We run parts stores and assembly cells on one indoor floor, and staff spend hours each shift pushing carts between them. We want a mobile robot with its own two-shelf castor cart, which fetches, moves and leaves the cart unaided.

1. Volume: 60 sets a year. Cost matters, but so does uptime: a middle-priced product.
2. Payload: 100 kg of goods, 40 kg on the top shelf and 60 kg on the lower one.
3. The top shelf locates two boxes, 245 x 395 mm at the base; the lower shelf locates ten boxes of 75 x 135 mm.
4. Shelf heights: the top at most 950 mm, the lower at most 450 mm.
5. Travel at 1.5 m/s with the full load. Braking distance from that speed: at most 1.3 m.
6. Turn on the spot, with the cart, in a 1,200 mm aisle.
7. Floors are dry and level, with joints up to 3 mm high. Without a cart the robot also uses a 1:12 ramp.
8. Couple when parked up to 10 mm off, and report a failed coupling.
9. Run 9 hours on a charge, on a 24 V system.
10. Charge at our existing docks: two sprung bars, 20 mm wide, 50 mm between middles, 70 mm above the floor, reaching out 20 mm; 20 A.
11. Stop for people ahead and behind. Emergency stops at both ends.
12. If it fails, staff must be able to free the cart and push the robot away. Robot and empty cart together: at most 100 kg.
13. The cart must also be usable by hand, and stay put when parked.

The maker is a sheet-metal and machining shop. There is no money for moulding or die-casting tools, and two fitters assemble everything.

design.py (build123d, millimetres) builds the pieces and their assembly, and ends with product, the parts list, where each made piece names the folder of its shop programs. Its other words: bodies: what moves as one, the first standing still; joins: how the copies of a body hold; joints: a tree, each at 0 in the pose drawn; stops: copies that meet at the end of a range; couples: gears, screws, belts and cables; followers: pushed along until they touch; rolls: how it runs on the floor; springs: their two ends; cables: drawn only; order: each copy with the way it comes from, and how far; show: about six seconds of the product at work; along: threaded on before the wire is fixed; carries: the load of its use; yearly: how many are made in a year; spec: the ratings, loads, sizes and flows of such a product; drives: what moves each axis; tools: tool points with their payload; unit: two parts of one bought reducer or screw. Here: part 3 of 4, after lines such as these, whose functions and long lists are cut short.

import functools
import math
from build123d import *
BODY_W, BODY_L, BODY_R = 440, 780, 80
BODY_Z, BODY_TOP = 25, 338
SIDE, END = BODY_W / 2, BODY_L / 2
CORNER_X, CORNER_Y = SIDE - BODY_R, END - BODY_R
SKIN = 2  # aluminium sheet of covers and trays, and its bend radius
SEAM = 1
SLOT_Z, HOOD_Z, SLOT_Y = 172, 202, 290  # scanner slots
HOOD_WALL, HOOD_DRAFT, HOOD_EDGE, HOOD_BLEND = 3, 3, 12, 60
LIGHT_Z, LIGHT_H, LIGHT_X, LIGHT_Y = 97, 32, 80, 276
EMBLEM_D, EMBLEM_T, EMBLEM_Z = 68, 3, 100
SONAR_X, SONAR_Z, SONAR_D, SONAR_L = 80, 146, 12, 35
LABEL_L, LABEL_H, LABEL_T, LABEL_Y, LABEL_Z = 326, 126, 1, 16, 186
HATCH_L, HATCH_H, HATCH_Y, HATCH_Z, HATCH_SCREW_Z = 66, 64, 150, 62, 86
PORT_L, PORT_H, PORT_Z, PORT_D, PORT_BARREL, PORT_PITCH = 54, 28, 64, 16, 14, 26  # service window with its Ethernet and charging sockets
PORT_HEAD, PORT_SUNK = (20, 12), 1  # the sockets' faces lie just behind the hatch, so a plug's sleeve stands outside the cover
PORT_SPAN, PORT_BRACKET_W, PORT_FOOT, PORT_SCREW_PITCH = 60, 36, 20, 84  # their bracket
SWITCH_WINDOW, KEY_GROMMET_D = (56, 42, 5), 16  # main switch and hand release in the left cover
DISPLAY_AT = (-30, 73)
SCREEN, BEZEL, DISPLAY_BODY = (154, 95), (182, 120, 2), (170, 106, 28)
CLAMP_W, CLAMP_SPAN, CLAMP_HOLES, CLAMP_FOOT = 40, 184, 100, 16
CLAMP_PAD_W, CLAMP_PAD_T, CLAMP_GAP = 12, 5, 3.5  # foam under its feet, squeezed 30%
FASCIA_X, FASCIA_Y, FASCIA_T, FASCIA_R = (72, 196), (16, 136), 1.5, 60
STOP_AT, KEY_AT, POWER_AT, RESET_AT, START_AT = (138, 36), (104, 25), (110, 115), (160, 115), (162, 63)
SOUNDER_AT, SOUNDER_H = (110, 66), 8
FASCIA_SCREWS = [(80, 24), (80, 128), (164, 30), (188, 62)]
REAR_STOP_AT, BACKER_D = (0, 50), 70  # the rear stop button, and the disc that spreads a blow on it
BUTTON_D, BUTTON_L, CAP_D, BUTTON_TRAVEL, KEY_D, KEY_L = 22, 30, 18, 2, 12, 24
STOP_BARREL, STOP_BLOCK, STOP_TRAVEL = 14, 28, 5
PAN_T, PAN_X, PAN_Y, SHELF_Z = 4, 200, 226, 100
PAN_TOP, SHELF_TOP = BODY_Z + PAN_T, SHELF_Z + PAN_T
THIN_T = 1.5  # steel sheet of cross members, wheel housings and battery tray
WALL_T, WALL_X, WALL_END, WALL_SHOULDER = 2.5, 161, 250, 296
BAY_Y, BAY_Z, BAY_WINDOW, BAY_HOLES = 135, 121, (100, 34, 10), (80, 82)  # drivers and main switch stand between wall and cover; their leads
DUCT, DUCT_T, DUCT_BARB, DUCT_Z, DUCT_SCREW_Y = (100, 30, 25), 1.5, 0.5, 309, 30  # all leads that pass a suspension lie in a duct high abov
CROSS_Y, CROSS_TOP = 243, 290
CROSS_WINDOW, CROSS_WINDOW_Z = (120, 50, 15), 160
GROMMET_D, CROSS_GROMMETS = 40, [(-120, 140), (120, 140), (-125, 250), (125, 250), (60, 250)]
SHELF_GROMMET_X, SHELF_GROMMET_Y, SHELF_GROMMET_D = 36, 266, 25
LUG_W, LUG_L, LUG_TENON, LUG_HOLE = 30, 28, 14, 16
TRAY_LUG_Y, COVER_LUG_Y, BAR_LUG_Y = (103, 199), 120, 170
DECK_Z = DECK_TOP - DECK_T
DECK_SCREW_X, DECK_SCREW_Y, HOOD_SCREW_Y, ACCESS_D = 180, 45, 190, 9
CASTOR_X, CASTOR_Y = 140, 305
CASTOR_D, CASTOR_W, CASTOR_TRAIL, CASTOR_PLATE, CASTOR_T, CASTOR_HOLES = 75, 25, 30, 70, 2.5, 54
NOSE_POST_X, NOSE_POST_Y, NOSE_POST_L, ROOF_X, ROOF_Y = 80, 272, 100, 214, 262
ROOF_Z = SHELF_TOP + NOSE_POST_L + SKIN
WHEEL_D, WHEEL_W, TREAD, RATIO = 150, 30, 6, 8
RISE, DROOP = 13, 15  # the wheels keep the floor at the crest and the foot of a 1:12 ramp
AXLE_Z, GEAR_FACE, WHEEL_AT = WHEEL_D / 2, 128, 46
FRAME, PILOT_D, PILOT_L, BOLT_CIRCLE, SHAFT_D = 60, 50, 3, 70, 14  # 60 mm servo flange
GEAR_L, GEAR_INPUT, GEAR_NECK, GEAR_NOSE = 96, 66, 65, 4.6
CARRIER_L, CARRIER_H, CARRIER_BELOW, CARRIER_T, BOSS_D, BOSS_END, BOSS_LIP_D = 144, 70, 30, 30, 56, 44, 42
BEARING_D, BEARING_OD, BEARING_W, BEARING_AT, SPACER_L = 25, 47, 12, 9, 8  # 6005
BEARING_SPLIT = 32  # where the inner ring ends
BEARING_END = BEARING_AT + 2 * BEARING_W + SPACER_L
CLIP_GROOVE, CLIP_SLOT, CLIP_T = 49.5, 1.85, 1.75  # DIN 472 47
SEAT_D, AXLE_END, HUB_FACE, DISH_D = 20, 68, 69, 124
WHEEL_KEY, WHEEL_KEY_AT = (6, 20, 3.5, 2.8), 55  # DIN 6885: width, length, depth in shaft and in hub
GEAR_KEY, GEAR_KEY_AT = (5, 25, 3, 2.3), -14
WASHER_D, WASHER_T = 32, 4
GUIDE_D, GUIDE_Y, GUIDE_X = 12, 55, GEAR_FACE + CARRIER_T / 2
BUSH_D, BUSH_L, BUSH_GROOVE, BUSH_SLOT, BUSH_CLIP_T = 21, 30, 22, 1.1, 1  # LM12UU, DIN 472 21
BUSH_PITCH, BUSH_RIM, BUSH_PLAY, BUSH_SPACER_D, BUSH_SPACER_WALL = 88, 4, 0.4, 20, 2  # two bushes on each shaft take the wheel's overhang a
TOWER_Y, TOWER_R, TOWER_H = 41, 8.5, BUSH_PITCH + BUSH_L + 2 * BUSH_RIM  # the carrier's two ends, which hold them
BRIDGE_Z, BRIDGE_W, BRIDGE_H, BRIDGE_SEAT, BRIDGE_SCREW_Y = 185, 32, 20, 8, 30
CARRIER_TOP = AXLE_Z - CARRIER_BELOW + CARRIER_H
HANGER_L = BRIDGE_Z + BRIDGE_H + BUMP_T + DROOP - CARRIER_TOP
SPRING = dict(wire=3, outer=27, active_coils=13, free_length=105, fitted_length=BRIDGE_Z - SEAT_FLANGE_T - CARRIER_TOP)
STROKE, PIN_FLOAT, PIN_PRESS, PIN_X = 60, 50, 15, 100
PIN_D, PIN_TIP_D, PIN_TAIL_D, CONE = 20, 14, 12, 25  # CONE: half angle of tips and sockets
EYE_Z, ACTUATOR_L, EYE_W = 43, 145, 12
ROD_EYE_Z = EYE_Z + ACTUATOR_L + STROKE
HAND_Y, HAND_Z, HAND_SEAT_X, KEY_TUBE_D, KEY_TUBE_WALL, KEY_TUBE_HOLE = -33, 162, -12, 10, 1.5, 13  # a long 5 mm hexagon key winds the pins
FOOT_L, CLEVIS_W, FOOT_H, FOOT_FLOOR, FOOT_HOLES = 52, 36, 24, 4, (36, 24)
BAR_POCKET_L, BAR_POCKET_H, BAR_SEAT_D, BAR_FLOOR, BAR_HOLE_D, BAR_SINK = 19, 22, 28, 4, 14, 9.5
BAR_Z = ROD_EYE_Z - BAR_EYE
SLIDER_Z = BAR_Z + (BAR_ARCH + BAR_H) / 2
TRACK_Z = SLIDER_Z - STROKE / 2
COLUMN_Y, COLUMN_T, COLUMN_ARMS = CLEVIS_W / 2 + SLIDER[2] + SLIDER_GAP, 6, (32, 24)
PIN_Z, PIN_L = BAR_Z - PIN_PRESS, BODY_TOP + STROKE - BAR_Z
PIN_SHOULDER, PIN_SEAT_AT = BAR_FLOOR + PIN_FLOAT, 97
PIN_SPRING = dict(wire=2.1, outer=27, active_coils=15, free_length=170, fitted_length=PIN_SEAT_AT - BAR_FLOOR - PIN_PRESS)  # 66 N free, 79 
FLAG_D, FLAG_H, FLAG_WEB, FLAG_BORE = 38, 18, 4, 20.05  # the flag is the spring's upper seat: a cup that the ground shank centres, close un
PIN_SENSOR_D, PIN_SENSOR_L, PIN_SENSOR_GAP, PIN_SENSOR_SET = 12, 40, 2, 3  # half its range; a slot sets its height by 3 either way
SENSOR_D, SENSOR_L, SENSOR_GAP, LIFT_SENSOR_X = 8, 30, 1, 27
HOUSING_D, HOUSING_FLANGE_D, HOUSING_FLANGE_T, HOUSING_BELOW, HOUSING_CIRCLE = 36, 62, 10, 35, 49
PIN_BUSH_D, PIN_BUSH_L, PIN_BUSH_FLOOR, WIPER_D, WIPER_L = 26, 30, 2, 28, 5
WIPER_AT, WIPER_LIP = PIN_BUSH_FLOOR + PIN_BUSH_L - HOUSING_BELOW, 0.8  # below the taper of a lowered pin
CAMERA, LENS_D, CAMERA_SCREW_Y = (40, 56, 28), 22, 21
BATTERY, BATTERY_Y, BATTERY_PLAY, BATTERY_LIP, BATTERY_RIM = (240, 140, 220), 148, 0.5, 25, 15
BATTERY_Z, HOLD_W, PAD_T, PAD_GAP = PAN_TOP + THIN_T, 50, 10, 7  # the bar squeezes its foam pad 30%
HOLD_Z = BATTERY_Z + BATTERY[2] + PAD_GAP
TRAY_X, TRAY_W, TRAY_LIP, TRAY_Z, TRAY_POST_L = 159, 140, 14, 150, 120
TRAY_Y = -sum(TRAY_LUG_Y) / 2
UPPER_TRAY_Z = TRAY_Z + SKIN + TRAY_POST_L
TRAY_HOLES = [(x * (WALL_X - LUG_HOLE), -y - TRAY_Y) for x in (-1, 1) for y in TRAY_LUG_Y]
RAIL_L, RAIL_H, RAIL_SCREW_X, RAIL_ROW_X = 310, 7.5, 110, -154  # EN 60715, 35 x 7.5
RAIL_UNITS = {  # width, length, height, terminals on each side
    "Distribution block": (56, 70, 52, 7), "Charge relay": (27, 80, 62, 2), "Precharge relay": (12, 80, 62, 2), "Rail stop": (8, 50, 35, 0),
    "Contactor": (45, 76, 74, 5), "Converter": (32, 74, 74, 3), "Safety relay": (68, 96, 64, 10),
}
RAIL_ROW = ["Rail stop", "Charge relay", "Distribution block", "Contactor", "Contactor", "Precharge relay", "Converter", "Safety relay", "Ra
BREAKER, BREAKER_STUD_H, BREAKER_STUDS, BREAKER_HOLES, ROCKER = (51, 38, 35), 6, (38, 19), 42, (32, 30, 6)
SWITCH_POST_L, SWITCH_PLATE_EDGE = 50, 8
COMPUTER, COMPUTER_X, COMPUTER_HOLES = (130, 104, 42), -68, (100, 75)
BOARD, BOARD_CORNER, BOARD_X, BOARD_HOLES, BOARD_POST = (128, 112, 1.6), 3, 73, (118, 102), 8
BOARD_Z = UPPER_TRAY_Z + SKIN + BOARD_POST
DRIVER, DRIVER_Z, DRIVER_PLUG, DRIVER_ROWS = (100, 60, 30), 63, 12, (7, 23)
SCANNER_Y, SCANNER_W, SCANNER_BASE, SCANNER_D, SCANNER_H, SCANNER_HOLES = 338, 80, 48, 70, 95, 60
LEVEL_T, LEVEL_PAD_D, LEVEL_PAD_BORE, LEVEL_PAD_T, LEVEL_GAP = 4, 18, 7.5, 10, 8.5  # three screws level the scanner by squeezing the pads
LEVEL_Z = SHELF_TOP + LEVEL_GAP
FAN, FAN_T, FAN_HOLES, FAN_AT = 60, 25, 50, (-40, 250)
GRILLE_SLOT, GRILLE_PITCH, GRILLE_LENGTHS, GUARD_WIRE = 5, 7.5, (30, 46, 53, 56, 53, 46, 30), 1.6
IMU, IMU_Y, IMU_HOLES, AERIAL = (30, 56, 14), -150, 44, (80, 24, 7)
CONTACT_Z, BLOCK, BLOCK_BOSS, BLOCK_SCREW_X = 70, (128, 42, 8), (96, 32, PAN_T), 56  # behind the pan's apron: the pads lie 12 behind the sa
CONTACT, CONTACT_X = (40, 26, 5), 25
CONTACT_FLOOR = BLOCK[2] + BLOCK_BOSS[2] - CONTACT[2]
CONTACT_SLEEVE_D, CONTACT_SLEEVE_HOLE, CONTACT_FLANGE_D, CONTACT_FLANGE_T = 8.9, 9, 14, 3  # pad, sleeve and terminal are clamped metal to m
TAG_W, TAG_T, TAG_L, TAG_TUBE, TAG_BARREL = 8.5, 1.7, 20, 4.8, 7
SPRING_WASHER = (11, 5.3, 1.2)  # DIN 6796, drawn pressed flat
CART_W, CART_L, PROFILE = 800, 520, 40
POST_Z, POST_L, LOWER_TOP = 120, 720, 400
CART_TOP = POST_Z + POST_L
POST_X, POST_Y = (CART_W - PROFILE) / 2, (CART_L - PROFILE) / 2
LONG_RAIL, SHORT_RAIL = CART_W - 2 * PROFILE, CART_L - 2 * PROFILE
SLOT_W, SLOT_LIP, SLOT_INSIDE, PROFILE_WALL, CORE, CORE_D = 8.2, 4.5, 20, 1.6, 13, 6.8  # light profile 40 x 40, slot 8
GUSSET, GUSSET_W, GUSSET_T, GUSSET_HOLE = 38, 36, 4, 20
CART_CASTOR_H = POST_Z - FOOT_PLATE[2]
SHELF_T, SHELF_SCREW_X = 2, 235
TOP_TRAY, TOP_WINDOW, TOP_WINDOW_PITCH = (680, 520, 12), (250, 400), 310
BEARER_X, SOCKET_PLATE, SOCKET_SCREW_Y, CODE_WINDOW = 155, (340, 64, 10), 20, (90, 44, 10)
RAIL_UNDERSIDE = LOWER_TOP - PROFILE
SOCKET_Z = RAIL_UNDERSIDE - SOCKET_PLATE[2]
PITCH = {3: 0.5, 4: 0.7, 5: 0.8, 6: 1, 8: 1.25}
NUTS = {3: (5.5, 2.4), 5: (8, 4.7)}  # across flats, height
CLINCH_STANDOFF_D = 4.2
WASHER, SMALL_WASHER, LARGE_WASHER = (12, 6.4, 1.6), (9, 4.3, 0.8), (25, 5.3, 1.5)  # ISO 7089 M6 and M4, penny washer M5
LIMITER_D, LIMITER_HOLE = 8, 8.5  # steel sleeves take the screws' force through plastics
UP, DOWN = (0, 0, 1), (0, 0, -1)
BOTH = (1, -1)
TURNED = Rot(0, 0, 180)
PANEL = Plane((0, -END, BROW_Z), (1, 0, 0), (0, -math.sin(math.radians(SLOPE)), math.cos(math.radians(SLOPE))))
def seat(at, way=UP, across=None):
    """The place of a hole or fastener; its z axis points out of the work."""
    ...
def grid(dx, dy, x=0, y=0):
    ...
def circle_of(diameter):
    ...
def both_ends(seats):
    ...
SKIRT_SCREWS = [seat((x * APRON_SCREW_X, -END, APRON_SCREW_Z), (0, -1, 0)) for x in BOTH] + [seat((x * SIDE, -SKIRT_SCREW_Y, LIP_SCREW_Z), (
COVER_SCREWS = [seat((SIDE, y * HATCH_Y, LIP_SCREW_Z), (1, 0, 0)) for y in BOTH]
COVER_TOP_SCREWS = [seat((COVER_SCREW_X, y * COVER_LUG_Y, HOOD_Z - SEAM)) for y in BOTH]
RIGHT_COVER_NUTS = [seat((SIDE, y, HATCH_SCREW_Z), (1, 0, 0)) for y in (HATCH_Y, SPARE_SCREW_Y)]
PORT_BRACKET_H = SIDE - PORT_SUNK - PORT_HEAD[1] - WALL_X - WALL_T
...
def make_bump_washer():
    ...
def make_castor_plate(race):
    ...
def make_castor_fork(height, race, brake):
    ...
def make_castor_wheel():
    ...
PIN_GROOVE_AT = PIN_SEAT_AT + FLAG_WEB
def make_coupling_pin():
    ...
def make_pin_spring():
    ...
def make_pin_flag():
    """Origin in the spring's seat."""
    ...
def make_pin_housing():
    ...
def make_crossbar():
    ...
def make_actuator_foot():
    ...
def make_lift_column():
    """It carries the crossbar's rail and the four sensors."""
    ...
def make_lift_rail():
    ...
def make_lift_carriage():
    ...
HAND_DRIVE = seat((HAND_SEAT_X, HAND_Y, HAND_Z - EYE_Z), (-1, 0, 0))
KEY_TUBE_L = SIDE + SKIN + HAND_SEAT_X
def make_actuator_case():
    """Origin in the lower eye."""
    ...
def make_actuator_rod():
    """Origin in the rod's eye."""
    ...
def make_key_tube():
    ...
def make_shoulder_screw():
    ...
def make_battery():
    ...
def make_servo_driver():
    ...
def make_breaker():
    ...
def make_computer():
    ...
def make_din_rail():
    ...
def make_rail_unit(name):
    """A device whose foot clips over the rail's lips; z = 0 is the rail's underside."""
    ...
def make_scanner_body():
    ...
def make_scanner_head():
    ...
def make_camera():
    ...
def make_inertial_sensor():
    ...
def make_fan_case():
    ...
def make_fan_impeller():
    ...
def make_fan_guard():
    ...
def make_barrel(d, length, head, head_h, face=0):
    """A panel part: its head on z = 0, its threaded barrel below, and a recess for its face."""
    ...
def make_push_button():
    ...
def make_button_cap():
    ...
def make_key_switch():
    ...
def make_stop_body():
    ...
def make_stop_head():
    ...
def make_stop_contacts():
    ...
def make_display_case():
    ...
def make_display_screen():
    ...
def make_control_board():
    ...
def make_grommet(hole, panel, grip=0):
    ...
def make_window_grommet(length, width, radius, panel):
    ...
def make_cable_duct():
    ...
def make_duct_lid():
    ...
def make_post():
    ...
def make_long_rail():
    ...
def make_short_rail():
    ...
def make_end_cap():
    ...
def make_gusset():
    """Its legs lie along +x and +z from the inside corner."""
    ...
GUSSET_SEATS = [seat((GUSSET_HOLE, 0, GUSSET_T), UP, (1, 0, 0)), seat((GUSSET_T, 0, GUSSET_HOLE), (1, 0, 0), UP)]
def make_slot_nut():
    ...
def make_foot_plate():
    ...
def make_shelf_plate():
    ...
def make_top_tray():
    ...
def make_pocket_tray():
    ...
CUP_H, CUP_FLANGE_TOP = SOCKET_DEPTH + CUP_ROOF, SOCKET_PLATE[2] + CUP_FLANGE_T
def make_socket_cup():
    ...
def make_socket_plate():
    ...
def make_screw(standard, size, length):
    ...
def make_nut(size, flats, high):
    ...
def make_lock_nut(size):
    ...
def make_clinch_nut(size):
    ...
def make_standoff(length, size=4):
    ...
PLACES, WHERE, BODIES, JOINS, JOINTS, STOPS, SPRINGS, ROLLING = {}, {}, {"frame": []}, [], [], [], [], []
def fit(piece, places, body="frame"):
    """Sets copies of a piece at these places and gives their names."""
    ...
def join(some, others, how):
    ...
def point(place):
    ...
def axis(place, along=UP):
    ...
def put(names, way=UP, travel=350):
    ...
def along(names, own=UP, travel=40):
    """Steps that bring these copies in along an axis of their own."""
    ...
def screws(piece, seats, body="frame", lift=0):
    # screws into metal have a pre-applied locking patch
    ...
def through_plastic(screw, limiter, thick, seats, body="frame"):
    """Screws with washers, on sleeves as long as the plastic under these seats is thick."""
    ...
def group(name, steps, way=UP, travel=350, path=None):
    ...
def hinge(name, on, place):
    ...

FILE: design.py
def slide(name, on, place, span, ends, **more):
    JOINTS.append({"name": name, "type": "slide", "on": on, "moves": name, "at": point(place), "axis": axis(place), "range": span, **more})
    STOPS.extend({"joint": name, "at": at, "between": pair} for at, pair in zip(span, ends))


def coil(name, spring, lower, upper):
    SPRINGS.append({"copy": name, "from": [lower, point(WHERE[name])], "to": [upper, point(WHERE[name] * Pos(0, 0, spring["fitted_length"]))]})


def castor(kind, name, on, place, height, screw):
    hub = place * seat((0, CASTOR_TRAIL, CASTOR_D / 2 - height), (1, 0, 0))
    parts = fit(f"{kind} plate", place, on) + fit(f"{kind} fork", place, f"{name} swivel") + fit(f"{kind} wheel", hub, f"{name} wheel")
    hinge(f"{name} swivel", on, place)
    hinge(f"{name} wheel", f"{name} swivel", hub)
    ROLLING.append([f"{name} wheel", parts[-1]])
    return [put(parts, DOWN, 130), *screws(screw, [place * seat((x, y, -CASTOR_T), DOWN) for x, y in grid(CASTOR_HOLES, CASTOR_HOLES)], on)]


def clinch(size, seats, into):
    nuts = fit(f"Clinch nut M{size}", seats)
    join(nuts, into, "press")
    return along(nuts, travel=10)


def grommets(piece, seats, into):
    rings = fit(piece, seats)
    join(rings, into, "snap")
    return along(rings, travel=12)


CORNER_NAMES = ["rear right", "front right", "rear left", "front left"]
M4, SHORT_M4 = "Button screw M4x10", "Button screw M4x8"


def on_wall(side, y, z):
    """A place on a side wall's outer face; its y axis points up."""
    return seat((side * (WALL_X + WALL_T), y, z), (side, 0, 0), (0, side, 0))


DRIVER_AT = {side: on_wall(side, -BAY_Y, DRIVER_Z) for side in BOTH}
SWITCH_AT = on_wall(-1, BAY_Y, BAY_Z)
SWITCH_POSTS = [SWITCH_AT * Pos(at) for at in grid(*BAY_HOLES)]
PORTS_AT = on_wall(1, HATCH_Y, PORT_Z)
PORT_SCREWS = [PORTS_AT * Pos(x * PORT_SCREW_PITCH / 2, 0) for x in BOTH]
DUCT_AT = {side: seat((side * WALL_X, 0, DUCT_Z), (-side, 0, 0), (0, 1, 0)) for side in BOTH}
DUCT_SCREWS = {side: [DUCT_AT[side] * Pos(x * DUCT_SCREW_Y, 0) for x in BOTH] for side in BOTH}


def fit_chassis():
    pan = fit("Base pan", Location())
    walls = fit("Side wall", [Location(), TURNED])
    members = fit("Cross member", [Location(), TURNED])
    tray = fit("Battery tray", Pos(0, BATTERY_Y, PAN_TOP))
    join(walls + members + tray, pan, "weld")  # MIG stitch welds
    for wall in walls:
        join(members, [wall], "weld")
    steps = [put(pan), *clinch(6, [Pos(x, y, SHELF_TOP) for x, y in CASTOR_BOLTS], pan)]  # the nuts are pressed in before welding and coating
    for name, side, end, wall in zip(("right", "left"), BOTH, (Location(), TURNED), walls):
        seats = [end * seat((DECK_SCREW_X, k * y, DECK_Z - WALL_T), DOWN) for k in BOTH for y in (DECK_SCREW_Y, HOOD_SCREW_Y)]
        bay = [DRIVER_AT[side] * Pos(at) for at in DRIVER_SCREWS] + (PORT_SCREWS if side > 0 else SWITCH_POSTS) + DUCT_SCREWS[side]
        steps += group(f"{name} wall", [put([wall]), *clinch(6, seats, [wall]), *clinch(4, [s * seat((0, 0, -WALL_T), DOWN) for s in bay], [wall])])
    fan_nuts = clinch(4, [s * seat((0, 0, -THIN_T), DOWN) for s in FAN_SEATS], members[:1])
    steps += [*group("front member", [put(members[:1]), *fan_nuts]), put(members[1:]), put(tray)]
    for side, end, wall in zip(BOTH, (Location(), TURNED), walls):
        housing = fit("Wheel housing", end)
        join(housing, [wall], "weld")
        join(housing, pan, "weld")
        steps.append(put(housing, (side, 0, 0), 70))
        inside = [seat((side * WALL_X, y, z), UP, (-side, 0, 0)) for y, z in [*[(-y, TRAY_Z) for y in TRAY_LUG_Y], (BAR_LUG_Y, HOLD_Z)]]
        outside = [seat((side * (WALL_X + WALL_T), y * COVER_LUG_Y, HOOD_Z - SEAM - SKIN), UP, (side, 0, 0)) for y in BOTH]
        lugs = fit("Lug", inside + outside)
        join(lugs, [wall], "weld")
        steps += along(lugs, (1, 0, 0))
    for end, member in zip((Location(), TURNED), members):
        for piece, places in (("Wall grommet", CROSS_GROMMETS), ("Window grommet", [(0, CROSS_WINDOW_Z)])):
            steps += grommets(piece, [end * seat((x, -CROSS_Y - THIN_T, z), (0, -1, 0), (1, 0, 0)) for x, z in places], [member])
    for side, wall in zip(BOTH, walls):
        steps += grommets("Bay grommet", [on_wall(side, y * BAY_Y, BAY_Z) for y in BOTH], [wall])
    steps += grommets("Pan grommet", [Pos(x, y, SHELF_TOP) for x, y in grid(2 * SHELF_GROMMET_X, 2 * SHELF_GROMMET_Y)], pan)
    for name, (x, y) in zip(CORNER_NAMES, grid(2 * CASTOR_X, 2 * CASTOR_Y)):
        steps += castor("Robot castor", f"{name} castor", "frame", Pos(x, y, SHELF_Z), SHELF_Z, "Button screw M6x12")
    return steps


def fit_drive(side, name):
    carriage, wheel, rotor = f"{name} suspension", f"{name} wheel", f"{name} rotor"
    out, inward = (side, 0, 0), (-side, 0, 0)
    at = seat((side * GEAR_FACE, 0, AXLE_Z), out, (0, side, 0))
    gear = at * Rot(0, 0, 90 - 90 * side)  # both motors point forward
    motor = seat((side * (GEAR_FACE - GEAR_INPUT), -GEAR_NECK, AXLE_Z), (0, -1, 0), (1, 0, 0))
    guides = [Pos(side * GUIDE_X, y * GUIDE_Y) for y in BOTH]
    in_towers = lambda piece, z, way: put(fit(piece, [g * Pos(0, 0, AXLE_Z - CARRIER_BELOW + BUSH_RIM + z) for g in guides], carriage), way, TOWER_H)

    carrier = fit("Carrier", at, carriage)
    seats = [at * Pos(0, 0, z) for z in (BEARING_END - BEARING_W, BEARING_AT)]
    outer, inner = fit("Bearing outer ring", seats, carriage), fit("Bearing inner ring", seats, wheel)
    between = at * Pos(0, 0, BEARING_AT + BEARING_W)
    axle = fit("Axle", at, wheel)
    join(inner, axle, "press")
    wheel_key, gear_key = (fit(piece, at * key_seat(*way), wheel) for piece, way in zip(("Wheel key", "Gearhead key"), KEYWAYS))
    case, output, sun = fit("Gearhead case", gear, carriage), fit("Gearhead output", at, wheel), fit("Gearhead input", motor, rotor)
    stator, shaft = fit("Motor stator", motor, carriage), fit("Motor rotor", motor, rotor)
    hanger = Pos(side * GUIDE_X, 0, CARRIER_TOP)
    bridge, bump = fit("Guide bridge", seat((side * GUIDE_X, 0, BRIDGE_Z), UP, out)), fit("Bump washer", Pos(side * GUIDE_X, 0, BRIDGE_Z + BRIDGE_H))
    stop = fit("Hanger washer", hanger * Pos(0, 0, HANGER_L), carriage)
    join(bump, bridge, "glue")
    spring, sleeve = fit("Suspension spring", hanger), fit("Spring guide", Pos(side * GUIDE_X, 0, BRIDGE_Z))
    module = [
        put(carrier), put([outer[0], inner[0]], inward, 60), put(fit("Outer spacer", between, carriage) + fit("Inner spacer", between, wheel), inward, 60), put([outer[1], inner[1]], inward, 60),
        put(fit("Bearing circlip", at * Pos(0, 0, BEARING_AT - CLIP_T), carriage), inward, 20), put(axle, inward, 90), *along(gear_key),
        put(case + output + sun, inward, 50), *screws("Cap screw M5x40", [at * Pos(x, y, CARRIER_T) for x, y in circle_of(BOLT_CIRCLE)], carriage),
        put(stator + shaft + fit("Motor brake", motor, carriage) + fit("Motor encoder", motor, carriage), (0, -1, 0), 50),
        *screws("Cap screw M5x20", [motor * Pos(x, y, 8) for x, y in circle_of(BOLT_CIRCLE)], carriage),
        in_towers("Bush circlip", -BUSH_CLIP_T, DOWN), in_towers("Ball bush", 0, UP), in_towers("Bush spacer", BUSH_L, UP),
        in_towers("Ball bush", BUSH_L + BUSH_SPACER_L, UP), in_towers("Bush circlip", BUSH_PITCH + BUSH_L, UP),
        put(fit("Hanger", hanger, carriage), UP, 20), put(fit("Guide shaft", [g * Pos(0, 0, PAN_TOP) for g in guides]), UP, 150), put(spring, UP, 120), put(sleeve, UP, 120),
        put(bridge, UP, 50), *screws("Cap screw M6x25", guides, lift=BRIDGE_Z + BRIDGE_H),
        put(bump, UP, 30), put(stop, UP, 10), *screws("Button screw M5x12", [hanger], carriage, HANGER_L + LARGE_WASHER[2]),
    ]
    hub, tyre = fit("Wheel hub", at, wheel), fit("Tyre", at, wheel)
    steps = [
        {"put": fit("Servo driver", DRIVER_AT[side]), "path": [[side * 10, 0, 0], [0, 0, 25], [side * 60, 0, 0]]},
        *screws("Cap screw M4x35", [DRIVER_AT[side] * Pos(x, y, DRIVER[2]) for x, y in DRIVER_SCREWS]),
        *group(f"{name} drive", module, path=[[-side * 40, 0, 0], [0, 0, 320]]),
        *screws("Button screw M6x16", [g * seat((0, 0, BODY_Z), DOWN) for g in guides]),
        *screws("Button screw M6x16", [seat((side * (WALL_X + WALL_T), y * BRIDGE_SCREW_Y, BRIDGE_Z + BRIDGE_H / 2), out) for y in BOTH]),
        *along(wheel_key, travel=10), put(hub + tyre, out, 80), put(fit("End washer", at * Pos(0, 0, HUB_FACE), wheel), out, 40),
        *screws("Button screw M8x20", [at], wheel, HUB_FACE + WASHER_T),
    ]
    slide(carriage, "frame", Pos(side * GUIDE_X, 0, AXLE_Z), [-DROOP, RISE], [stop + bump, carrier + sleeve])
    hinge(wheel, carriage, seat((side * (GEAR_FACE + WHEEL_AT + WHEEL_W / 2), 0, AXLE_Z), (1, 0, 0)))
    hinge(rotor, carriage, motor)
    ROLLING.append([wheel, *tyre])
    coil(spring[0], SPRING, carriage, "frame")
    return steps

def fit_coupling():
    eye = lambda z: seat((0, EYE_W / 2 - 25, z), (0, -1, 0))
    on_column = lambda z: seat((0, COLUMN_Y, z), (0, -1, 0), UP)
    bar = fit("Crossbar", Pos(0, 0, BAR_Z), "lift")
    guide = [put(fit("Lift column", Location())), put(fit("Lift rail", on_column(TRACK_Z)) + fit("Lift carriage", on_column(SLIDER_Z), "lift"), (0, -1, 0), 20), *screws("Button screw M4x12", TRACK_SCREWS)]
    for piece, nut, places, back in (
        ("Pin sensor", "Pin sensor nut", PIN_SENSORS, FLAG_D / 2 + PIN_SENSOR_GAP + PIN_SENSOR_L), ("Lift sensor", "Sensor nut", LIFT_SENSORS, CLEVIS_W / 2 + SENSOR_GAP + SENSOR_L),
    ):
        guide += along(fit(piece, [seat((x, back, z), (0, 1, 0)) for x, z in places]))
        for y, way in ((COLUMN_Y, -1), (COLUMN_Y + COLUMN_T, 1)):
            guide += along(fit(nut, [seat((x, y, z), (0, way, 0)) for x, z in places]), travel=25)
    steps = [
        put(fit("Actuator foot", Pos(0, 0, PAN_TOP))), put(fit("Actuator case", Pos(0, 0, EYE_Z)) + fit("Actuator rod", Pos(0, 0, ROD_EYE_Z), "lift"), UP, 40),
        *along(fit("Shoulder screw", eye(EYE_Z))), put(bar, UP, 80), *along(fit("Shoulder screw", eye(ROD_EYE_Z), "lift")),
        *group("lift guide", guide, (0, 1, 0), 30), *screws("Button screw M5x16", COLUMN_SCREWS), *screws("Cap screw M3x30", [Pos(0, 0, BAR_Z) * s for s in SLIDER_SCREWS], "lift", -BAR_SINK),
    ]
    slide("lift", "frame", Pos(0, 0, ROD_EYE_Z), [-STROKE, 0], [])
    for name, side in zip(("right pin", "left pin"), BOTH):
        at = Pos(side * PIN_X, 0, PIN_Z)
        spring = fit("Pin spring", Pos(side * PIN_X, 0, BAR_Z + BAR_FLOOR), "lift")
        tail = at * seat((0, 0, 0), DOWN)
        pin, washer = fit("Coupling pin", at, name), fit("Pin washer", tail, name)
        collar = [put(pin), put(fit("Pin circlip", at * Pos(0, 0, PIN_GROOVE_AT), name), DOWN, 110), put(fit("Pin flag", at * Pos(0, 0, PIN_SEAT_AT), name), DOWN, 110)]
        steps += [put(spring, UP, 40), *group(name, collar, UP, 110), put(washer, DOWN, 20), *screws("Button screw M5x12", [tail], name, LARGE_WASHER[2])]
        slide(name, "lift", at, [PIN_PRESS - PIN_FLOAT, PIN_PRESS], [pin + bar, washer + bar], after={"lift": -PIN_PRESS})
        coil(spring[0], PIN_SPRING, "lift", name)
    return [*group("coupling", steps), *screws("Button screw M5x12", [seat((x, y, BODY_Z), DOWN) for x, y in FOOT_SCREWS])]


def fit_deck():
    seats = [Pos(side * PIN_X, 0, DECK_Z) for side in BOTH]
    deck, housings = fit("Deck", Location()), fit("Pin housing", seats)
    bushes = fit("Pin bush", [s * Pos(0, 0, PIN_BUSH_FLOOR - HOUSING_BELOW) for s in seats])
    wipers = fit("Pin wiper", [s * Pos(0, 0, WIPER_AT) for s in seats])
    join(bushes, housings, "press")
    join(wipers, housings, "press")
    steps = [
        put(deck), put(housings + fit("Cart camera", Pos(0, 0, DECK_Z - CAMERA[2])), DOWN, 20), *screws("Countersunk screw M5x16", HOUSING_SCREWS + CAMERA_SCREWS),
        put(bushes, UP, 40), put(wipers, UP, 20),
    ]
    return [*group("deck", steps, UP, 100), *screws("Countersunk screw M6x16", DECK_SCREWS)]


def fit_electrics():
    sockets, panel = [PORTS_AT * Pos(x * PORT_PITCH / 2, 0, PORT_BRACKET_H) for x in BOTH], SWITCH_AT * Pos(0, 0, SWITCH_POST_L)
    ports = [
        put(fit("Socket bracket", PORTS_AT)), *along(fit("Service socket", sockets[0]) + fit("Charging socket", sockets[1])),
        *along(fit("Socket nut", [s * Pos(0, 0, -SKIN - 3) for s in sockets]), DOWN, 20),
    ]
    switch = [*along(fit("Service panel", panel)), *along(fit("Breaker", panel), DOWN, 20), *screws("Button screw M3x8", [panel * Pos(x * BREAKER_HOLES / 2, 0, SKIN) for x in BOTH])]
    steps = [
        put(fit("Inertial sensor", Pos(0, IMU_Y, PAN_TOP))), *screws(SHORT_M4, IMU_SEATS, lift=4),
        *group("service sockets", ports, path=[[0, 0, 10], [70, 0, 0]]), *screws(SHORT_M4, PORT_SCREWS, lift=SKIN),
        *along(fit("Switch post", SWITCH_POSTS)), *group("main switch", switch, (-1, 0, 0), 60), *screws(SHORT_M4, SWITCH_POSTS, lift=SWITCH_POST_L + SKIN),
        put(fit("Battery", Pos(0, BATTERY_Y, BATTERY_Z))),
    ]
    hold = Pos(0, BAR_LUG_Y, HOLD_Z)
    bar, pad = fit("Battery bar", hold), fit("Battery pad", hold * Pos(0, 0, -PAD_T))
    join(pad, bar, "glue")
    steps += [*group("battery bar", [put(bar), put(pad, DOWN, 15)]), *screws(SHORT_M4, [hold * Pos(x * (WALL_X - LUG_HOLE), 0) for x in BOTH], lift=SKIN)]

    lower, upper = Pos(0, TRAY_Y, TRAY_Z), Pos(0, TRAY_Y, UPPER_TRAY_Z)
    top = lower * Pos(0, 0, SKIN)
    tray, rail = fit("Power tray", lower), fit("DIN rail", top)
    power = [put(tray), *clinch(4, [lower * seat((x * RAIL_SCREW_X, 0, 0), DOWN) for x in BOTH], tray), put(rail), *screws("Button screw M4x6", [top * Pos(x * RAIL_SCREW_X, 0, 1) for x in BOTH])]
    x = RAIL_ROW_X
    for name in RAIL_ROW:
        width = RAIL_UNITS[name][0]
        unit = fit(name, top * Pos(x + width / 2, 0))
        join(unit, rail, "clamp")
        power.append(put(unit, (1, 0, 0), RAIL_L + 10))
        x += width
    steps += [*group("power tray", power), put(fit("Tray post", [top * Pos(x, y) for x, y in TRAY_HOLES]))]

    top = upper * Pos(0, 0, SKIN)
    tray = fit("Computer tray", upper)
    posts = fit("Board standoff", [upper * Pos(x, y) for x, y in grid(*BOARD_HOLES, BOARD_X)])
    join(posts, tray, "press")
    control = [
        put(tray), put(posts, DOWN, 20), put(fit("Computer", top * Pos(COMPUTER_X, 0)), UP, 50), *screws(M4, [upper * seat((x, y, 0), DOWN) for x, y in grid(*COMPUTER_HOLES, COMPUTER_X)]),
        put(fit("Control board", Pos(BOARD_X, TRAY_Y, BOARD_Z)), UP, 50), *screws("Button screw M3x8", [Pos(x, y, BOARD_Z + BOARD[2]) for x, y in grid(*BOARD_HOLES, BOARD_X, TRAY_Y)]),
    ]
    return [*steps, *group("computer tray", control), *screws(M4, [top * Pos(x, y) for x, y in TRAY_HOLES])]


def fit_ducts():
    seats = [s * Pos(0, 0, DUCT_T) for side in BOTH for s in DUCT_SCREWS[side]]
    return [*along(fit("Cable duct", list(DUCT_AT.values())), travel=10), *along(fit("Washer M4", seats), travel=30), *screws(SHORT_M4, seats, lift=SMALL_WASHER[2])]


def fit_duct_lids():
    lids = fit("Duct lid", list(DUCT_AT.values()))
    join(lids, ["Cable duct-1", "Cable duct-2"], "snap")
    return [{"put": [lid], "path": [axis(WHERE[lid], (0, 0, 8)), [0, 0, 60]]} for lid in lids]


def fit_end(name, end):
    """Scanner, skirt, lights and bumper of the nose; the tail is the same, turned round."""
    level = end * Pos(0, -SCANNER_Y, LEVEL_Z)
    top = level * Pos(0, 0, LEVEL_T)
    scanner = [put(fit("Scanner plate", level)), put(fit("Scanner body", top) + fit("Scanner head", top), UP, 20), *screws(M4, [level * seat((x, y, 0), DOWN) for x, y in grid(SCANNER_HOLES, SCANNER_HOLES)])]
    steps = [
        put(fit("Levelling pad", [end * s for s in LEVEL_SEATS])), *group(f"{name} scanner", scanner), *screws("Cap screw M4x20", [end * s for s in LEVEL_SEATS], lift=LEVEL_GAP + LEVEL_T),
        put(fit("Nose post", [end * s for s in NOSE_POSTS])),
    ]
    skirt, floor = fit(f"{name.capitalize()} skirt", end), fit("Slot floor", end)
    corners = [end * Location((0, 0, LIGHT_Z), (0, turn, 0)) for turn in (0, 180)]
    backers, lenses, strips = (fit(piece, corners) for piece in ("Lens backer", "Light lens", "Light strip"))
    bumper = fit("Bumper edge", end * Pos(0, 0, BODY_Z))
    join(floor, skirt, "weld")  # TIG, ground flush
    join(backers + bumper, skirt, "glue")
    join(lenses, backers, "glue")
    join(strips, backers, "glue")  # clear tape on the lit face
    shell = [put(skirt), put(floor, UP, 50), *along(backers, (-1, 1, 0)), *along(lenses, (1, -1, 0)), *along(strips, (-1, 1, 0)), *along(bumper, (0, -1, 0), 220)]
    if name == "front":
        emblem, sonar = fit("Emblem", seat((0, -END, EMBLEM_Z), (0, -1, 0))), seat((SONAR_X, -END, SONAR_Z), (0, -1, 0))
        join(emblem, skirt, "glue")
        shell += [*along(emblem + fit("Sonar", sonar)), *along(fit("Barrel nut", sonar * Pos(0, 0, -SKIN - 3)), DOWN)]
    return [
        *steps, *group(f"{name} shell", shell), *screws(SHORT_M4, [end * s for s in SKIRT_SCREWS]),
        put(fit("Slot roof", end * Pos(0, 0, ROOF_Z))), *screws(M4, [end * s for s in NOSE_POSTS], lift=NOSE_POST_L + 2 * SKIN),
    ]


def fit_covers():
    aerial = fit("Aerial", Pos(-CORNER_X, -CORNER_Y, ROOF_Z + SKIN))
    join(aerial, ["Slot roof-1"], "glue")
    fan = seat((FAN_AT[0], -CROSS_Y - THIN_T, FAN_AT[1]), (0, -1, 0), (1, 0, 0))
    hinge("fan", "frame", fan)
    at = seat((0, END - SKIN - PAN_T - BLOCK[2], CONTACT_Z), (0, 1, 0), (1, 0, 0))
    pads = [at * Pos(side * CONTACT_X, 0) for side in BOTH]
    behind_pads = lambda depth: [pad * seat((0, 0, -depth), DOWN, (side, 0, 0)) for pad, side in zip(pads, BOTH)]
    block_screws = [at * seat((x * BLOCK_SCREW_X, 0, 0), DOWN) for x in BOTH]
    contacts = [
        *along(fit("Contact block", at)), *along(fit("Contact pad", [pad * Pos(0, 0, CONTACT_FLOOR) for pad in pads])), *along(fit("Contact sleeve", pads), DOWN),
        *screws("Countersunk screw M5x25", pads, lift=CONTACT_FLOOR + CONTACT[2]), *along(fit("Ring terminal", behind_pads(CONTACT_FLANGE_T))),
        *along(fit("Spring washer", behind_pads(CONTACT_FLANGE_T + TAG_T))), *along(fit("Nut M5", behind_pads(CONTACT_FLANGE_T + TAG_T + SPRING_WASHER[2]))),
    ]
    right, left = fit("Right cover", Location()), fit("Left cover", TURNED)
    label = fit("Side label", seat((SIDE, LABEL_Y, LABEL_Z), (1, 0, 0), (0, 1, 0)))
    join(label, right, "glue")
    key_grommet = grommets("Key grommet", [seat((-SIDE, HAND_Y, HAND_Z), (-1, 0, 0))], left)
    tube = fit("Key tube", Pos(0, 0, EYE_Z) * HAND_DRIVE)
    join(tube, ["Key grommet-1"], "press")
    return [
        put(aerial), put(fit("Fan case", fan) + fit("Fan impeller", fan, "fan"), (0, -1, 0), 40), *along(fit("Fan guard", fan * Pos(0, 0, FAN_T)), travel=20),
        *screws("Cap screw M4x35", FAN_SEATS, lift=FAN_T + GUARD_WIRE),
        *group("contacts", contacts, path=[[0, -15, 0], [0, 0, -70]]), *along(fit("Washer M4", block_screws), travel=10), *screws("Button screw M4x12", block_screws, lift=SMALL_WASHER[2]),
        *group("right cover", [put(right), *clinch(4, [s * seat((0, 0, -SKIN), DOWN) for s in RIGHT_COVER_NUTS], right)], (1, 0, 0), 70),
        *group("left cover", [put(left), *key_grommet], (-1, 0, 0), 70), *along(tube, travel=KEY_TUBE_L + 10),
        *along(fit("Hatch", seat((SIDE, HATCH_Y, HATCH_Z), (1, 0, 0), (0, 1, 0)))), *screws(SHORT_M4, [COVER_SCREWS[0], RIGHT_COVER_NUTS[0]], lift=SKIN),
        *screws(SHORT_M4, [COVER_SCREWS[1], RIGHT_COVER_NUTS[1], *[TURNED * s for s in COVER_SCREWS], *both_ends(COVER_TOP_SCREWS)]), *along(label),
    ]


def on_panel(at, high=0):
    return PANEL.location * Pos(*at, high)


def fit_hood():
    out, inward = tuple(axis(PANEL.location)), tuple(axis(PANEL.location, DOWN))
    display, behind = on_panel(DISPLAY_AT), -HOOD_WALL
    hood, backer = fit("Hood", Location()), fit("Stop backer", TURNED * on_panel(REAR_STOP_AT, behind - SKIN))
    clamp = fit("Display clamp", display)
    pads = fit("Clamp pad", [display * Pos(x * ((CLAMP_SPAN - CLAMP_PAD_W) / 2 + CLAMP_FOOT), 0, behind - CLAMP_GAP) for x in BOTH])
    join(backer, hood, "glue")
    join(pads, clamp, "glue")
    steps = [
        put(hood), *along(backer, DOWN, 20), put(fit("Display case", display) + fit("Display screen", display), out, 40), *group("display clamp", [put(clamp), put(pads, out, 20)], inward, 40),
        *screws(M4, [display * seat((x * CLAMP_HOLES / 2, 0, -DISPLAY_BODY[2] - SKIN), DOWN) for x in BOTH]),
        put(fit("Button plate", PANEL.location), out, 20), *screws("Button screw M3x10", [on_panel(at, FASCIA_T) for at in FASCIA_SCREWS]),
        put(fit("Lock nut M3", [on_panel(at, behind) * seat((0, 0, 0), DOWN) for at in FASCIA_SCREWS]), inward, 10),
        put(fit("Key switch", on_panel(KEY_AT, FASCIA_T)), out, 40), put(fit("Barrel nut", on_panel(KEY_AT, behind - 3)), inward, 25),
        put(fit("Sounder", on_panel(SOUNDER_AT, FASCIA_T)), out, 40), put(fit("Button nut", on_panel(SOUNDER_AT, behind - 3)), inward, 30),
    ]
    for name, at in (("Power", POWER_AT), ("Reset", RESET_AT), ("Start", START_AT)):
        place, body = on_panel(at, FASCIA_T), f"{name.lower()} button"
        steps += [put(fit(f"{name} button", place) + fit(f"{name} button cap", place, body), out, 40), put(fit("Button nut", on_panel(at, behind - 3)), inward, 30)]
        slide(body, "frame", place, [-BUTTON_TRAVEL, 0], [])  # return springs and the power button's latch are undrawn
    for body, end, at, over, under in (("front stop", Location(), STOP_AT, FASCIA_T, 0), ("rear stop", TURNED, REAR_STOP_AT, 0, SKIN)):
        place = end * on_panel(at, over)
        steps += [
            put(fit("Stop button", place) + fit("Stop button head", place, body), axis(place), 30), *along(fit("Button nut", end * on_panel(at, behind - under - 3)), DOWN, 20),
            *along(fit("Stop contacts", place), DOWN, 20),
        ]
        slide(body, "frame", place, [-STOP_TRAVEL, 0], [])  # its latch and its twist to release are undrawn
    return [*group("hood", steps, UP, 200), *through_plastic("Button screw M6x20", "Hood limiter", HOOD_WALL, [Pos(x, y, BODY_TOP) for x, y in HOOD_SCREWS])]


def slot_nuts(seats):
    """Nuts under these seats on a profile's face; they slide in from its end."""
    nuts = fit("Slot nut", [s * Pos(0, 0, -SLOT_LIP) for s in seats], "cart")
    return [put(nuts, [abs(v) for v in axis(seats[0], (1, 0, 0))], CART_W)]


def gusset_nuts(corners, leg):
    return slot_nuts([g * GUSSET_SEATS[leg] * Pos(0, 0, -GUSSET_T) for g in corners])


def gussets(corners, away, first="Cap screw M6x14"):
    """Gussets with their two screws, which are brought in from the side that away gives."""
    steps = along(fit("Gusset", corners, "cart"), (1, 0, 1), 30)
    for piece, leg in zip((first, "Cap screw M6x14"), GUSSET_SEATS):
        for name in fit(piece, [g * leg for g in corners], "cart"):
            path = [axis(WHERE[name], (0, 0, 50)), away(WHERE[name].position)]
            same = [step for step in steps if step.get("path") == path]
            same[0]["put"].append(name) if same else steps.append({"put": [name], "path": path})
    return steps


def fit_cart():
    corners, half = grid(2 * POST_X, 2 * POST_Y), PROFILE / 2
    sign = lambda v: math.copysign(1, v)
    short_rails = lambda x, top: fit("Short rail", [seat((k * x, -SHORT_RAIL / 2, top - half), (0, 1, 0), (1, 0, 0)) for k in BOTH], "cart")
    long_rails = lambda top: [put(fit("Long rail", seat((-LONG_RAIL / 2, k * POST_Y, top - half), (1, 0, 0), (0, 1, 0)), "cart"), (0, k, 0), 50) for k in BOTH]
    on_rails = lambda top: [seat((x, y, top), UP, (1, 0, 0)) for x, y in SHELF_SCREWS]
    on_ends = lambda top: [seat((x, y, top), UP, (0, 1, 0)) for x, y in SHELF_END_SCREWS]
    under_rails = lambda top: [seat((x - half * sign(x), y, top - PROFILE), DOWN, (-sign(x), 0, 0)) for x, y in corners]
    under_ends = lambda top: [seat((x, y - half * sign(y), top - PROFILE), DOWN, (0, -sign(y), 0)) for x, y in corners]
    flat = [seat((x, y, LOWER_TOP - half), (0, -sign(y), 0), (sign(x), 0, 0)) for x, y in grid(2 * BEARER_X + PROFILE, SHORT_RAIL)]
    feet = [seat((x, y + k * half, POST_Z), UP, (0, k, 0)) for x, y in corners for k in BOTH]
    socket_screws = [seat((x, y, RAIL_UNDERSIDE), DOWN, (0, 1, 0)) for x, y in grid(2 * BEARER_X, 2 * SOCKET_SCREW_Y)]
    out_x, out_y = lambda p: [sign(p.X) * 60, 0, 0], lambda p: [0, sign(p.Y) * 60, 0]

    lower, upper = fit("Shelf plate", [Pos(0, 0, LOWER_TOP), Pos(0, 0, CART_TOP)], "cart")
    pockets = fit("Pocket tray", Pos(0, 0, LOWER_TOP + SHELF_T), "cart")
    join(pockets, [lower], "glue")  # elastic foam tape
    posts, caps = (fit(piece, [Pos(x, y, z) for x, y in corners], "cart") for piece, z in (("Post", POST_Z), ("End cap", CART_TOP)))
    join(caps, posts, "press")
    sockets = [
        put(fit("Socket plate", Pos(0, 0, SOCKET_Z), "cart")), put(fit("Socket cup", [Pos(x * PIN_X, 0, SOCKET_Z) for x in BOTH], "cart"), UP, 20),
        *screws("Button screw M5x12", [Pos(x, y, SOCKET_Z + CUP_FLANGE_TOP) for x, y in CUP_SCREWS], "cart"),
    ]
    steps = [
        put(short_rails(BEARER_X, LOWER_TOP) + short_rails(POST_X, LOWER_TOP)), *slot_nuts(on_ends(LOWER_TOP) + socket_screws), *gusset_nuts(under_ends(LOWER_TOP), 0), *gusset_nuts(flat, 1),
        *long_rails(LOWER_TOP), *slot_nuts(on_rails(LOWER_TOP)), *gusset_nuts(under_rails(LOWER_TOP) + flat, 0), *gussets(flat, lambda p: [0, 0, -60]),
        *group("sockets", sockets, DOWN, 50), *screws("Countersunk screw M6x20", socket_screws, "cart", SOCKET_PLATE[2]),
        put([lower], UP, 30), *screws("Cap screw M6x14", on_rails(LOWER_TOP) + on_ends(LOWER_TOP), "cart", SHELF_T), put(pockets, UP, 30),
        put(posts, UP, POST_L), *gusset_nuts(feet + [g for top in (LOWER_TOP, CART_TOP) for g in under_rails(top) + under_ends(top)], 1),
        put(fit("Foot plate", [Pos(x, y, CART_CASTOR_H) for x, y in corners], "cart"), DOWN, 30), *screws("Countersunk screw M8x25", [seat((x, y, CART_CASTOR_H), DOWN) for x, y in corners], "cart"),
        *gussets(feet, out_x, "Cap screw M6x12"),
        *group("top shelf", [
            put(short_rails(POST_X, CART_TOP)), *slot_nuts(on_ends(CART_TOP)), *gusset_nuts(under_ends(CART_TOP), 0),
            *long_rails(CART_TOP), *slot_nuts(on_rails(CART_TOP)), *gusset_nuts(under_rails(CART_TOP), 0),
            put([upper], UP, 30), put(fit("Top tray", Pos(0, 0, CART_TOP + SHELF_T), "cart"), UP, 30),
            *screws("Cap screw M6x14", on_ends(CART_TOP), "cart", SHELF_T), *through_plastic("Cap screw M6x25", "Tray limiter", TOP_TRAY[2], on_rails(CART_TOP + SHELF_T + TOP_TRAY[2]), "cart"),
        ], UP, 60),
        *gussets(under_rails(LOWER_TOP) + under_rails(CART_TOP), out_y), *gussets(under_ends(LOWER_TOP) + under_ends(CART_TOP), out_x), put(caps, UP, 30),
    ]
    for name, (x, y) in zip(CORNER_NAMES, corners):
        steps += castor("Cart castor", f"{name} cart castor", "cart", Pos(x, y, CART_CASTOR_H), CART_CASTOR_H, "Button screw M6x10")
    slide("cart", "frame", seat((0, 0, RAIL_UNDERSIDE), (0, 1, 0)), [-BODY_L, BODY_L], [], after={"lift": -STROKE}, comes_out=True)  # uncoupled, it is free on the floor
    return group("cart", steps, UP, 420)


ORDER = [
    *fit_chassis(), *fit_drive(1, "right"), *fit_drive(-1, "left"), *fit_ducts(), *fit_coupling(), *fit_electrics(), *fit_duct_lids(), *fit_deck(),
    *fit_end("front", Location()), *fit_end("rear", TURNED), *fit_covers(), *fit_hood(), *fit_cart(),
]


def copies(piece, shape):
    return [place * shape for place in PLACES[piece]]


if __name__ == "__main__":
    assembly = Compound(children=[
        *copies("Hood", make_hood()),  # Hood
        *copies("Front skirt", make_front_skirt()),  # Front skirt
        *copies("Rear skirt", make_rear_skirt()),  # Rear skirt
        *copies("Slot floor", make_slot_floor()),  # Slot floor
        *copies("Slot roof", make_slot_roof()),  # Slot roof
        *copies("Right cover", make_right_cover()),  # Right cover
        *copies("Left cover", make_left_cover()),  # Left cover
        *copies("Hatch", make_hatch()),  # Hatch
        *copies("Side label", make_side_label()),  # Side label
        *copies("Emblem", make_emblem()),  # Emblem
        *copies("Light lens", make_light_lens()),  # Light lens
        *copies("Lens backer", make_lens_backer()),  # Lens backer
        *copies("Button plate", make_button_plate()),  # Button plate
        *copies("Display clamp", make_display_clamp()),  # Display clamp
        *copies("Clamp pad", make_clamp_pad()),  # Clamp pad
        *copies("Stop backer", make_stop_backer()),  # Stop backer
        *copies("Base pan", make_base_pan()),  # Base pan
        *copies("Side wall", make_side_wall()),  # Side wall
        *copies("Wheel housing", make_wheel_housing()),  # Wheel housing
        *copies("Socket bracket", make_socket_bracket()),  # Socket bracket
        *copies("Cross member", make_cross_member()),  # Cross member
        *copies("Lug", make_lug()),  # Lug
        *copies("Battery tray", make_battery_tray()),  # Battery tray
        *copies("Deck", make_deck()),  # Deck
        *copies("Power tray", make_power_tray()),  # Power tray
        *copies("Computer tray", make_computer_tray()),  # Computer tray
        *copies("Battery bar", make_battery_bar()),  # Battery bar
        *copies("Battery pad", make_battery_pad()),  # Battery pad
        *copies("Scanner plate", make_scanner_plate()),  # Scanner plate
        *copies("Levelling pad", make_levelling_pad()),  # Levelling pad
        *copies("Contact block", make_contact_block()),  # Contact block
        *copies("Contact pad", make_contact_pad()),  # Contact pad
        *copies("Contact sleeve", make_contact_sleeve()),  # Contact sleeve
        *copies("Service panel", make_service_panel()),  # Service panel
        *copies("Control board", make_control_board()),  # Control board
        *copies("Carrier", make_carrier()),  # Carrier
        *copies("Bush spacer", make_bush_spacer()),  # Bush spacer
        *copies("Axle", make_axle()),  # Axle
        *copies("Inner spacer", make_inner_spacer()),  # Inner spacer
        *copies("Outer spacer", make_outer_spacer()),  # Outer spacer
        *copies("End washer", make_end_washer()),  # End washer
        *copies("Wheel hub", make_wheel_hub()),  # Wheel hub
        *copies("Tyre", make_tyre()),  # Tyre
        *copies("Guide shaft", make_guide_shaft()),  # Guide shaft
        *copies("Guide bridge", make_guide_bridge()),  # Guide bridge
        *copies("Spring guide", make_spring_guide()),  # Spring guide
        *copies("Suspension spring", make_suspension_spring()),  # Suspension spring
        *copies("Bump washer", make_bump_washer()),  # Bump washer
        *copies("Coupling pin", make_coupling_pin()),  # Coupling pin
        *copies("Pin spring", make_pin_spring()),  # Pin spring
        *copies("Pin flag", make_pin_flag()),  # Pin flag
        *copies("Pin housing", make_pin_housing()),  # Pin housing
        *copies("Crossbar", make_crossbar()),  # Crossbar
        *copies("Actuator foot", make_actuator_foot()),  # Actuator foot
        *copies("Lift column", make_lift_column()),  # Lift column
        *copies("Key tube", make_key_tube()),  # Key tube
        *copies("Post", make_post()),  # Post
        *copies("Long rail", make_long_rail()),  # Long rail
        *copies("Short rail", make_short_rail()),  # Short rail
        *copies("Foot plate", make_foot_plate()),  # Foot plate
        *copies("Shelf plate", make_shelf_plate()),  # Shelf plate
        *copies("Top tray", make_top_tray()),  # Top tray
        *copies("Pocket tray", make_pocket_tray()),  # Pocket tray
        *copies("Socket plate", make_socket_plate()),  # Socket plate
        *copies("Socket cup", make_socket_cup()),  # Socket cup
        *copies("Motor stator", make_motor_stator()),  # Motor stator
        *copies("Motor rotor", make_motor_rotor()),  # Motor rotor
        *copies("Motor brake", make_motor_brake()),  # Motor brake
        *copies("Motor encoder", make_motor_encoder()),  # Motor encoder
        *copies("Gearhead case", make_gearhead_case()),  # Gearhead case
        *copies("Gearhead output", make_gearhead_output()),  # Gearhead output
        *copies("Gearhead input", make_gearhead_input()),  # Gearhead input
        *copies("Bearing outer ring", make_ring(BEARING_OD, BEARING_SPLIT + 0.2, BEARING_W, 0.3)),  # Bearing outer ring
        *copies("Bearing inner ring", make_ring(BEARING_SPLIT, BEARING_D, BEARING_W)),  # Bearing inner ring
        *copies("Bearing circlip", make_circlip(CLIP_GROOVE, 4.4, CLIP_T)),  # Bearing circlip
        *copies("Bush circlip", make_circlip(BUSH_GROOVE, 2.4, BUSH_CLIP_T)),  # Bush circlip
        *copies("Wheel key", make_key(WHEEL_KEY)),  # Wheel key
        *copies("Gearhead key", make_key(GEAR_KEY)),  # Gearhead key
        *copies("Ball bush", make_ring(BUSH_D, GUIDE_D + 0.04, BUSH_L, 0.4)),  # Ball bush
        *copies("Hanger", make_standoff(HANGER_L, 5)),  # Hanger
        *copies("Hanger washer", make_ring(*LARGE_WASHER)),  # Hanger washer
        *copies("Robot castor plate", make_castor_plate(50)),  # Robot castor plate
        *copies("Robot castor fork", make_castor_fork(SHELF_Z, 50, False)),  # Robot castor fork
        *copies("Robot castor wheel", make_castor_wheel()),  # Robot castor wheel
        *copies("Cart castor plate", make_castor_plate(62)),  # Cart castor plate
        *copies("Cart castor fork", make_castor_fork(CART_CASTOR_H, 62, True)),  # Cart castor fork
        *copies("Cart castor wheel", make_castor_wheel()),  # Cart castor wheel
        *copies("Actuator case", make_actuator_case()),  # Actuator case
        *copies("Actuator rod", make_actuator_rod()),  # Actuator rod
        *copies("Lift rail", make_lift_rail()),  # Lift rail
        *copies("Lift carriage", make_lift_carriage()),  # Lift carriage
        *copies("Shoulder screw", make_shoulder_screw()),  # Shoulder screw
        *copies("Pin bush", make_ring(PIN_BUSH_D + 0.07, PIN_D + 0.01, PIN_BUSH_L, 0.6)),  # Pin bush
        *copies("Pin wiper", make_ring(WIPER_D + 0.2, PIN_D - WIPER_LIP, WIPER_L, 0.4)),  # Pin wiper

        *copies("Pin washer", make_ring(*LARGE_WASHER)),  # Pin washer
        *copies("Pin circlip", make_external_circlip_ring()),  # Pin circlip
        *copies("Pin sensor", make_barrel(PIN_SENSOR_D, PIN_SENSOR_L, 0, 0)),  # Pin sensor
        *copies("Pin sensor nut", make_nut(PIN_SENSOR_D, 17, 4)),  # Pin sensor nut
        *copies("Lift sensor", make_barrel(SENSOR_D, SENSOR_L, 0, 0)),  # Lift sensor
        *copies("Sensor nut", make_nut(SENSOR_D, 13, 3)),  # Sensor nut
        *copies("Battery", make_battery()),  # Battery
        *copies("Servo driver", make_servo_driver()),  # Servo driver
        *copies("Computer", make_computer()),  # Computer
        *copies("DIN rail", make_din_rail()),  # DIN rail
        *copies("Breaker", make_breaker()),  # Breaker
        *copies("Distribution block", make_rail_unit("Distribution block")),  # Distribution block
        *copies("Charge relay", make_rail_unit("Charge relay")),  # Charge relay
        *copies("Precharge relay", make_rail_unit("Precharge relay")),  # Precharge relay
        *copies("Contactor", make_rail_unit("Contactor")),  # Contactor
        *copies("Converter", make_rail_unit("Converter")),  # Converter
        *copies("Safety relay", make_rail_unit("Safety relay")),  # Safety relay
        *copies("Rail stop", make_rail_unit("Rail stop")),  # Rail stop
        *copies("Scanner body", make_scanner_body()),  # Scanner body
        *copies("Scanner head", make_scanner_head()),  # Scanner head
        *copies("Cart camera", make_camera()),  # Cart camera
        *copies("Inertial sensor", make_inertial_sensor()),  # Inertial sensor
        *copies("Aerial", make_plate(*AERIAL, 5)),  # Aerial
        *copies("Fan case", make_fan_case()),  # Fan case
        *copies("Fan impeller", make_fan_impeller()),  # Fan impeller
        *copies("Fan guard", make_fan_guard()),  # Fan guard
        *copies("Sonar", make_barrel(SONAR_D, SONAR_L, 14, 1)),  # Sonar
        *copies("Sounder", make_barrel(BUTTON_D, BUTTON_L, 25, SOUNDER_H)),  # Sounder
        *copies("Key switch", make_key_switch()),  # Key switch
        *copies("Barrel nut", make_nut(12, 15, 3)),  # Barrel nut
        *copies("Service socket", make_barrel(PORT_D, PORT_BARREL, *PORT_HEAD, 13)),  # Service socket
        *copies("Charging socket", make_barrel(PORT_D, PORT_BARREL, *PORT_HEAD, 13)),  # Charging socket
        *copies("Socket nut", make_nut(PORT_D, 19, 3)),  # Socket nut
        *copies("Power button", make_push_button()),  # Power button
        *copies("Power button cap", make_button_cap()),  # Power button cap
        *copies("Reset button", make_push_button()),  # Reset button
        *copies("Reset button cap", make_button_cap()),  # Reset button cap
        *copies("Start button", make_push_button()),  # Start button
        *copies("Start button cap", make_button_cap()),  # Start button cap
        *copies("Button nut", make_nut(BUTTON_D, 25, 3)),  # Button nut
        *copies("Stop button", make_stop_body()),  # Stop button
        *copies("Stop button head", make_stop_head()),  # Stop button head
        *copies("Stop contacts", make_stop_contacts()),  # Stop contacts
        *copies("Display case", make_display_case()),  # Display case
        *copies("Display screen", make_display_screen()),  # Display screen
        *copies("Light strip", make_light_strip()),  # Light strip
        *copies("Bumper edge", make_bumper_edge()),  # Bumper edge
        *copies("Wall grommet", make_grommet(GROMMET_D, THIN_T)),  # Wall grommet
        *copies("Pan grommet", make_grommet(SHELF_GROMMET_D, PAN_T)),  # Pan grommet
        *copies("Window grommet", make_window_grommet(*CROSS_WINDOW, THIN_T)),  # Window grommet
        *copies("Bay grommet", make_window_grommet(*BAY_WINDOW, WALL_T)),  # Bay grommet
        *copies("Key grommet", make_grommet(KEY_GROMMET_D, SKIN, 0.2)),  # Key grommet
        *copies("Cable duct", make_cable_duct()),  # Cable duct
        *copies("Duct lid", make_duct_lid()),  # Duct lid
        *copies("Gusset", make_gusset()),  # Gusset
        *copies("End cap", make_end_cap()),  # End cap
        *copies("Slot nut", make_slot_nut()),  # Slot nut
        *copies("Nose post", make_standoff(NOSE_POST_L)),  # Nose post
        *copies("Tray post", make_standoff(TRAY_POST_L)),  # Tray post
        *copies("Switch post", make_standoff(SWITCH_POST_L)),  # Switch post
        *copies("Board standoff", make_ring(CLINCH_STANDOFF_D, 3, BOARD_POST + SKIN)),  # Board standoff
        *copies("Clinch nut M4", make_clinch_nut(4)),  # Clinch nut M4
        *copies("Clinch nut M6", make_clinch_nut(6)),  # Clinch nut M6
        *copies("Hood limiter", make_ring(LIMITER_D, WASHER[1], HOOD_WALL)),  # Hood limiter
        *copies("Tray limiter", make_ring(LIMITER_D, WASHER[1], TOP_TRAY[2])),  # Tray limiter
        *copies("Washer M6", make_ring(*WASHER)),  # Washer M6
        *copies("Washer M4", make_ring(*SMALL_WASHER)),  # Washer M4
        *copies("Spring washer", make_ring(*SPRING_WASHER)),  # Spring washer
        *copies("Ring terminal", make_ring_terminal()),  # Ring terminal
        *copies("Lock nut M3", make_lock_nut(3)),  # Lock nut M3
        *copies("Nut M5", make_nut(5, *NUTS[5])),  # Nut M5
        *copies("Button screw M6x16", make_screw("ISO7380", 6, 16)),  # Button screw M6x16
        *copies("Cap screw M5x40", make_screw("ISO4762", 5, 40)),  # Cap screw M5x40
        *copies("Cap screw M3x30", make_screw("ISO4762", 3, 30)),  # Cap screw M3x30
        *copies("Cap screw M5x20", make_screw("ISO4762", 5, 20)),  # Cap screw M5x20
        *copies("Cap screw M6x25", make_screw("ISO4762", 6, 25)),  # Cap screw M6x25
        *copies("Button screw M4x10", make_screw("ISO7380", 4, 10)),  # Button screw M4x10
        *copies("Countersunk screw M6x16", make_screw("ISO10642", 6, 16)),  # Countersunk screw M6x16
        *copies("Button screw M8x20", make_screw("ISO7380", 8, 20)),  # Button screw M8x20
        *copies("Button screw M5x12", make_screw("ISO7380", 5, 12)),  # Button screw M5x12
        *copies("Button screw M5x16", make_screw("ISO7380", 5, 16)),  # Button screw M5x16
        *copies("Button screw M4x12", make_screw("ISO7380", 4, 12)),  # Button screw M4x12
        *copies("Countersunk screw M5x16", make_screw("ISO10642", 5, 16)),  # Countersunk screw M5x16
        *copies("Button screw M3x8", make_screw("ISO7380", 3, 8)),  # Button screw M3x8
        *copies("Cap screw M4x20", make_screw("ISO4762", 4, 20)),  # Cap screw M4x20
        *copies("Cap screw M4x35", make_screw("ISO4762", 4, 35)),  # Cap screw M4x35
        *copies("Countersunk screw M8x25", make_screw("ISO10642", 8, 25)),  # Countersunk screw M8x25
        *copies("Cap screw M6x14", make_screw("ISO4762", 6, 14)),  # Cap screw M6x14
        *copies("Cap screw M6x12", make_screw("ISO4762", 6, 12)),  # Cap screw M6x12
        *copies("Countersunk screw M6x20", make_screw("ISO10642", 6, 20)),  # Countersunk screw M6x20
        *copies("Button screw M6x20", make_screw("ISO7380", 6, 20)),  # Button screw M6x20
        *copies("Button screw M3x10", make_screw("ISO7380", 3, 10)),  # Button screw M3x10
        *copies("Button screw M4x6", make_screw("ISO7380", 4, 6)),  # Button screw M4x6
        *copies("Button screw M4x8", make_screw("ISO7380", 4, 8)),  # Button screw M4x8
        *copies("Countersunk screw M5x25", make_screw("ISO10642", 5, 25)),  # Countersunk screw M5x25
        *copies("Button screw M6x10", make_screw("ISO7380", 6, 10)),  # Button screw M6x10
        *copies("Button screw M6x12", make_screw("ISO7380", 6, 12)),  # Button screw M6x12
    ])


def made(name, material, finish):
    return {name: {"folder": name.lower().replace(" ", "_"), "material": material, "finish": finish}}


def bought(name, what, material, finish, grams, *threads, **more):
    return {name: {"bought": what, "material": material, "finish": finish, "grams": grams, "threads": list(threads), **more}}


def thread(d, start, end, at=(0, 0), male=False, pitch=None):
    return {"male": male, "d": d, "pitch": pitch or PITCH[d], "from": [*at, start], "to": [*at, end]}


def tapped(d, places, start, end):
    return [thread(d, start, end, at) for at in places]


GREY, BLACK = "#474c52 paint", "black plastic"
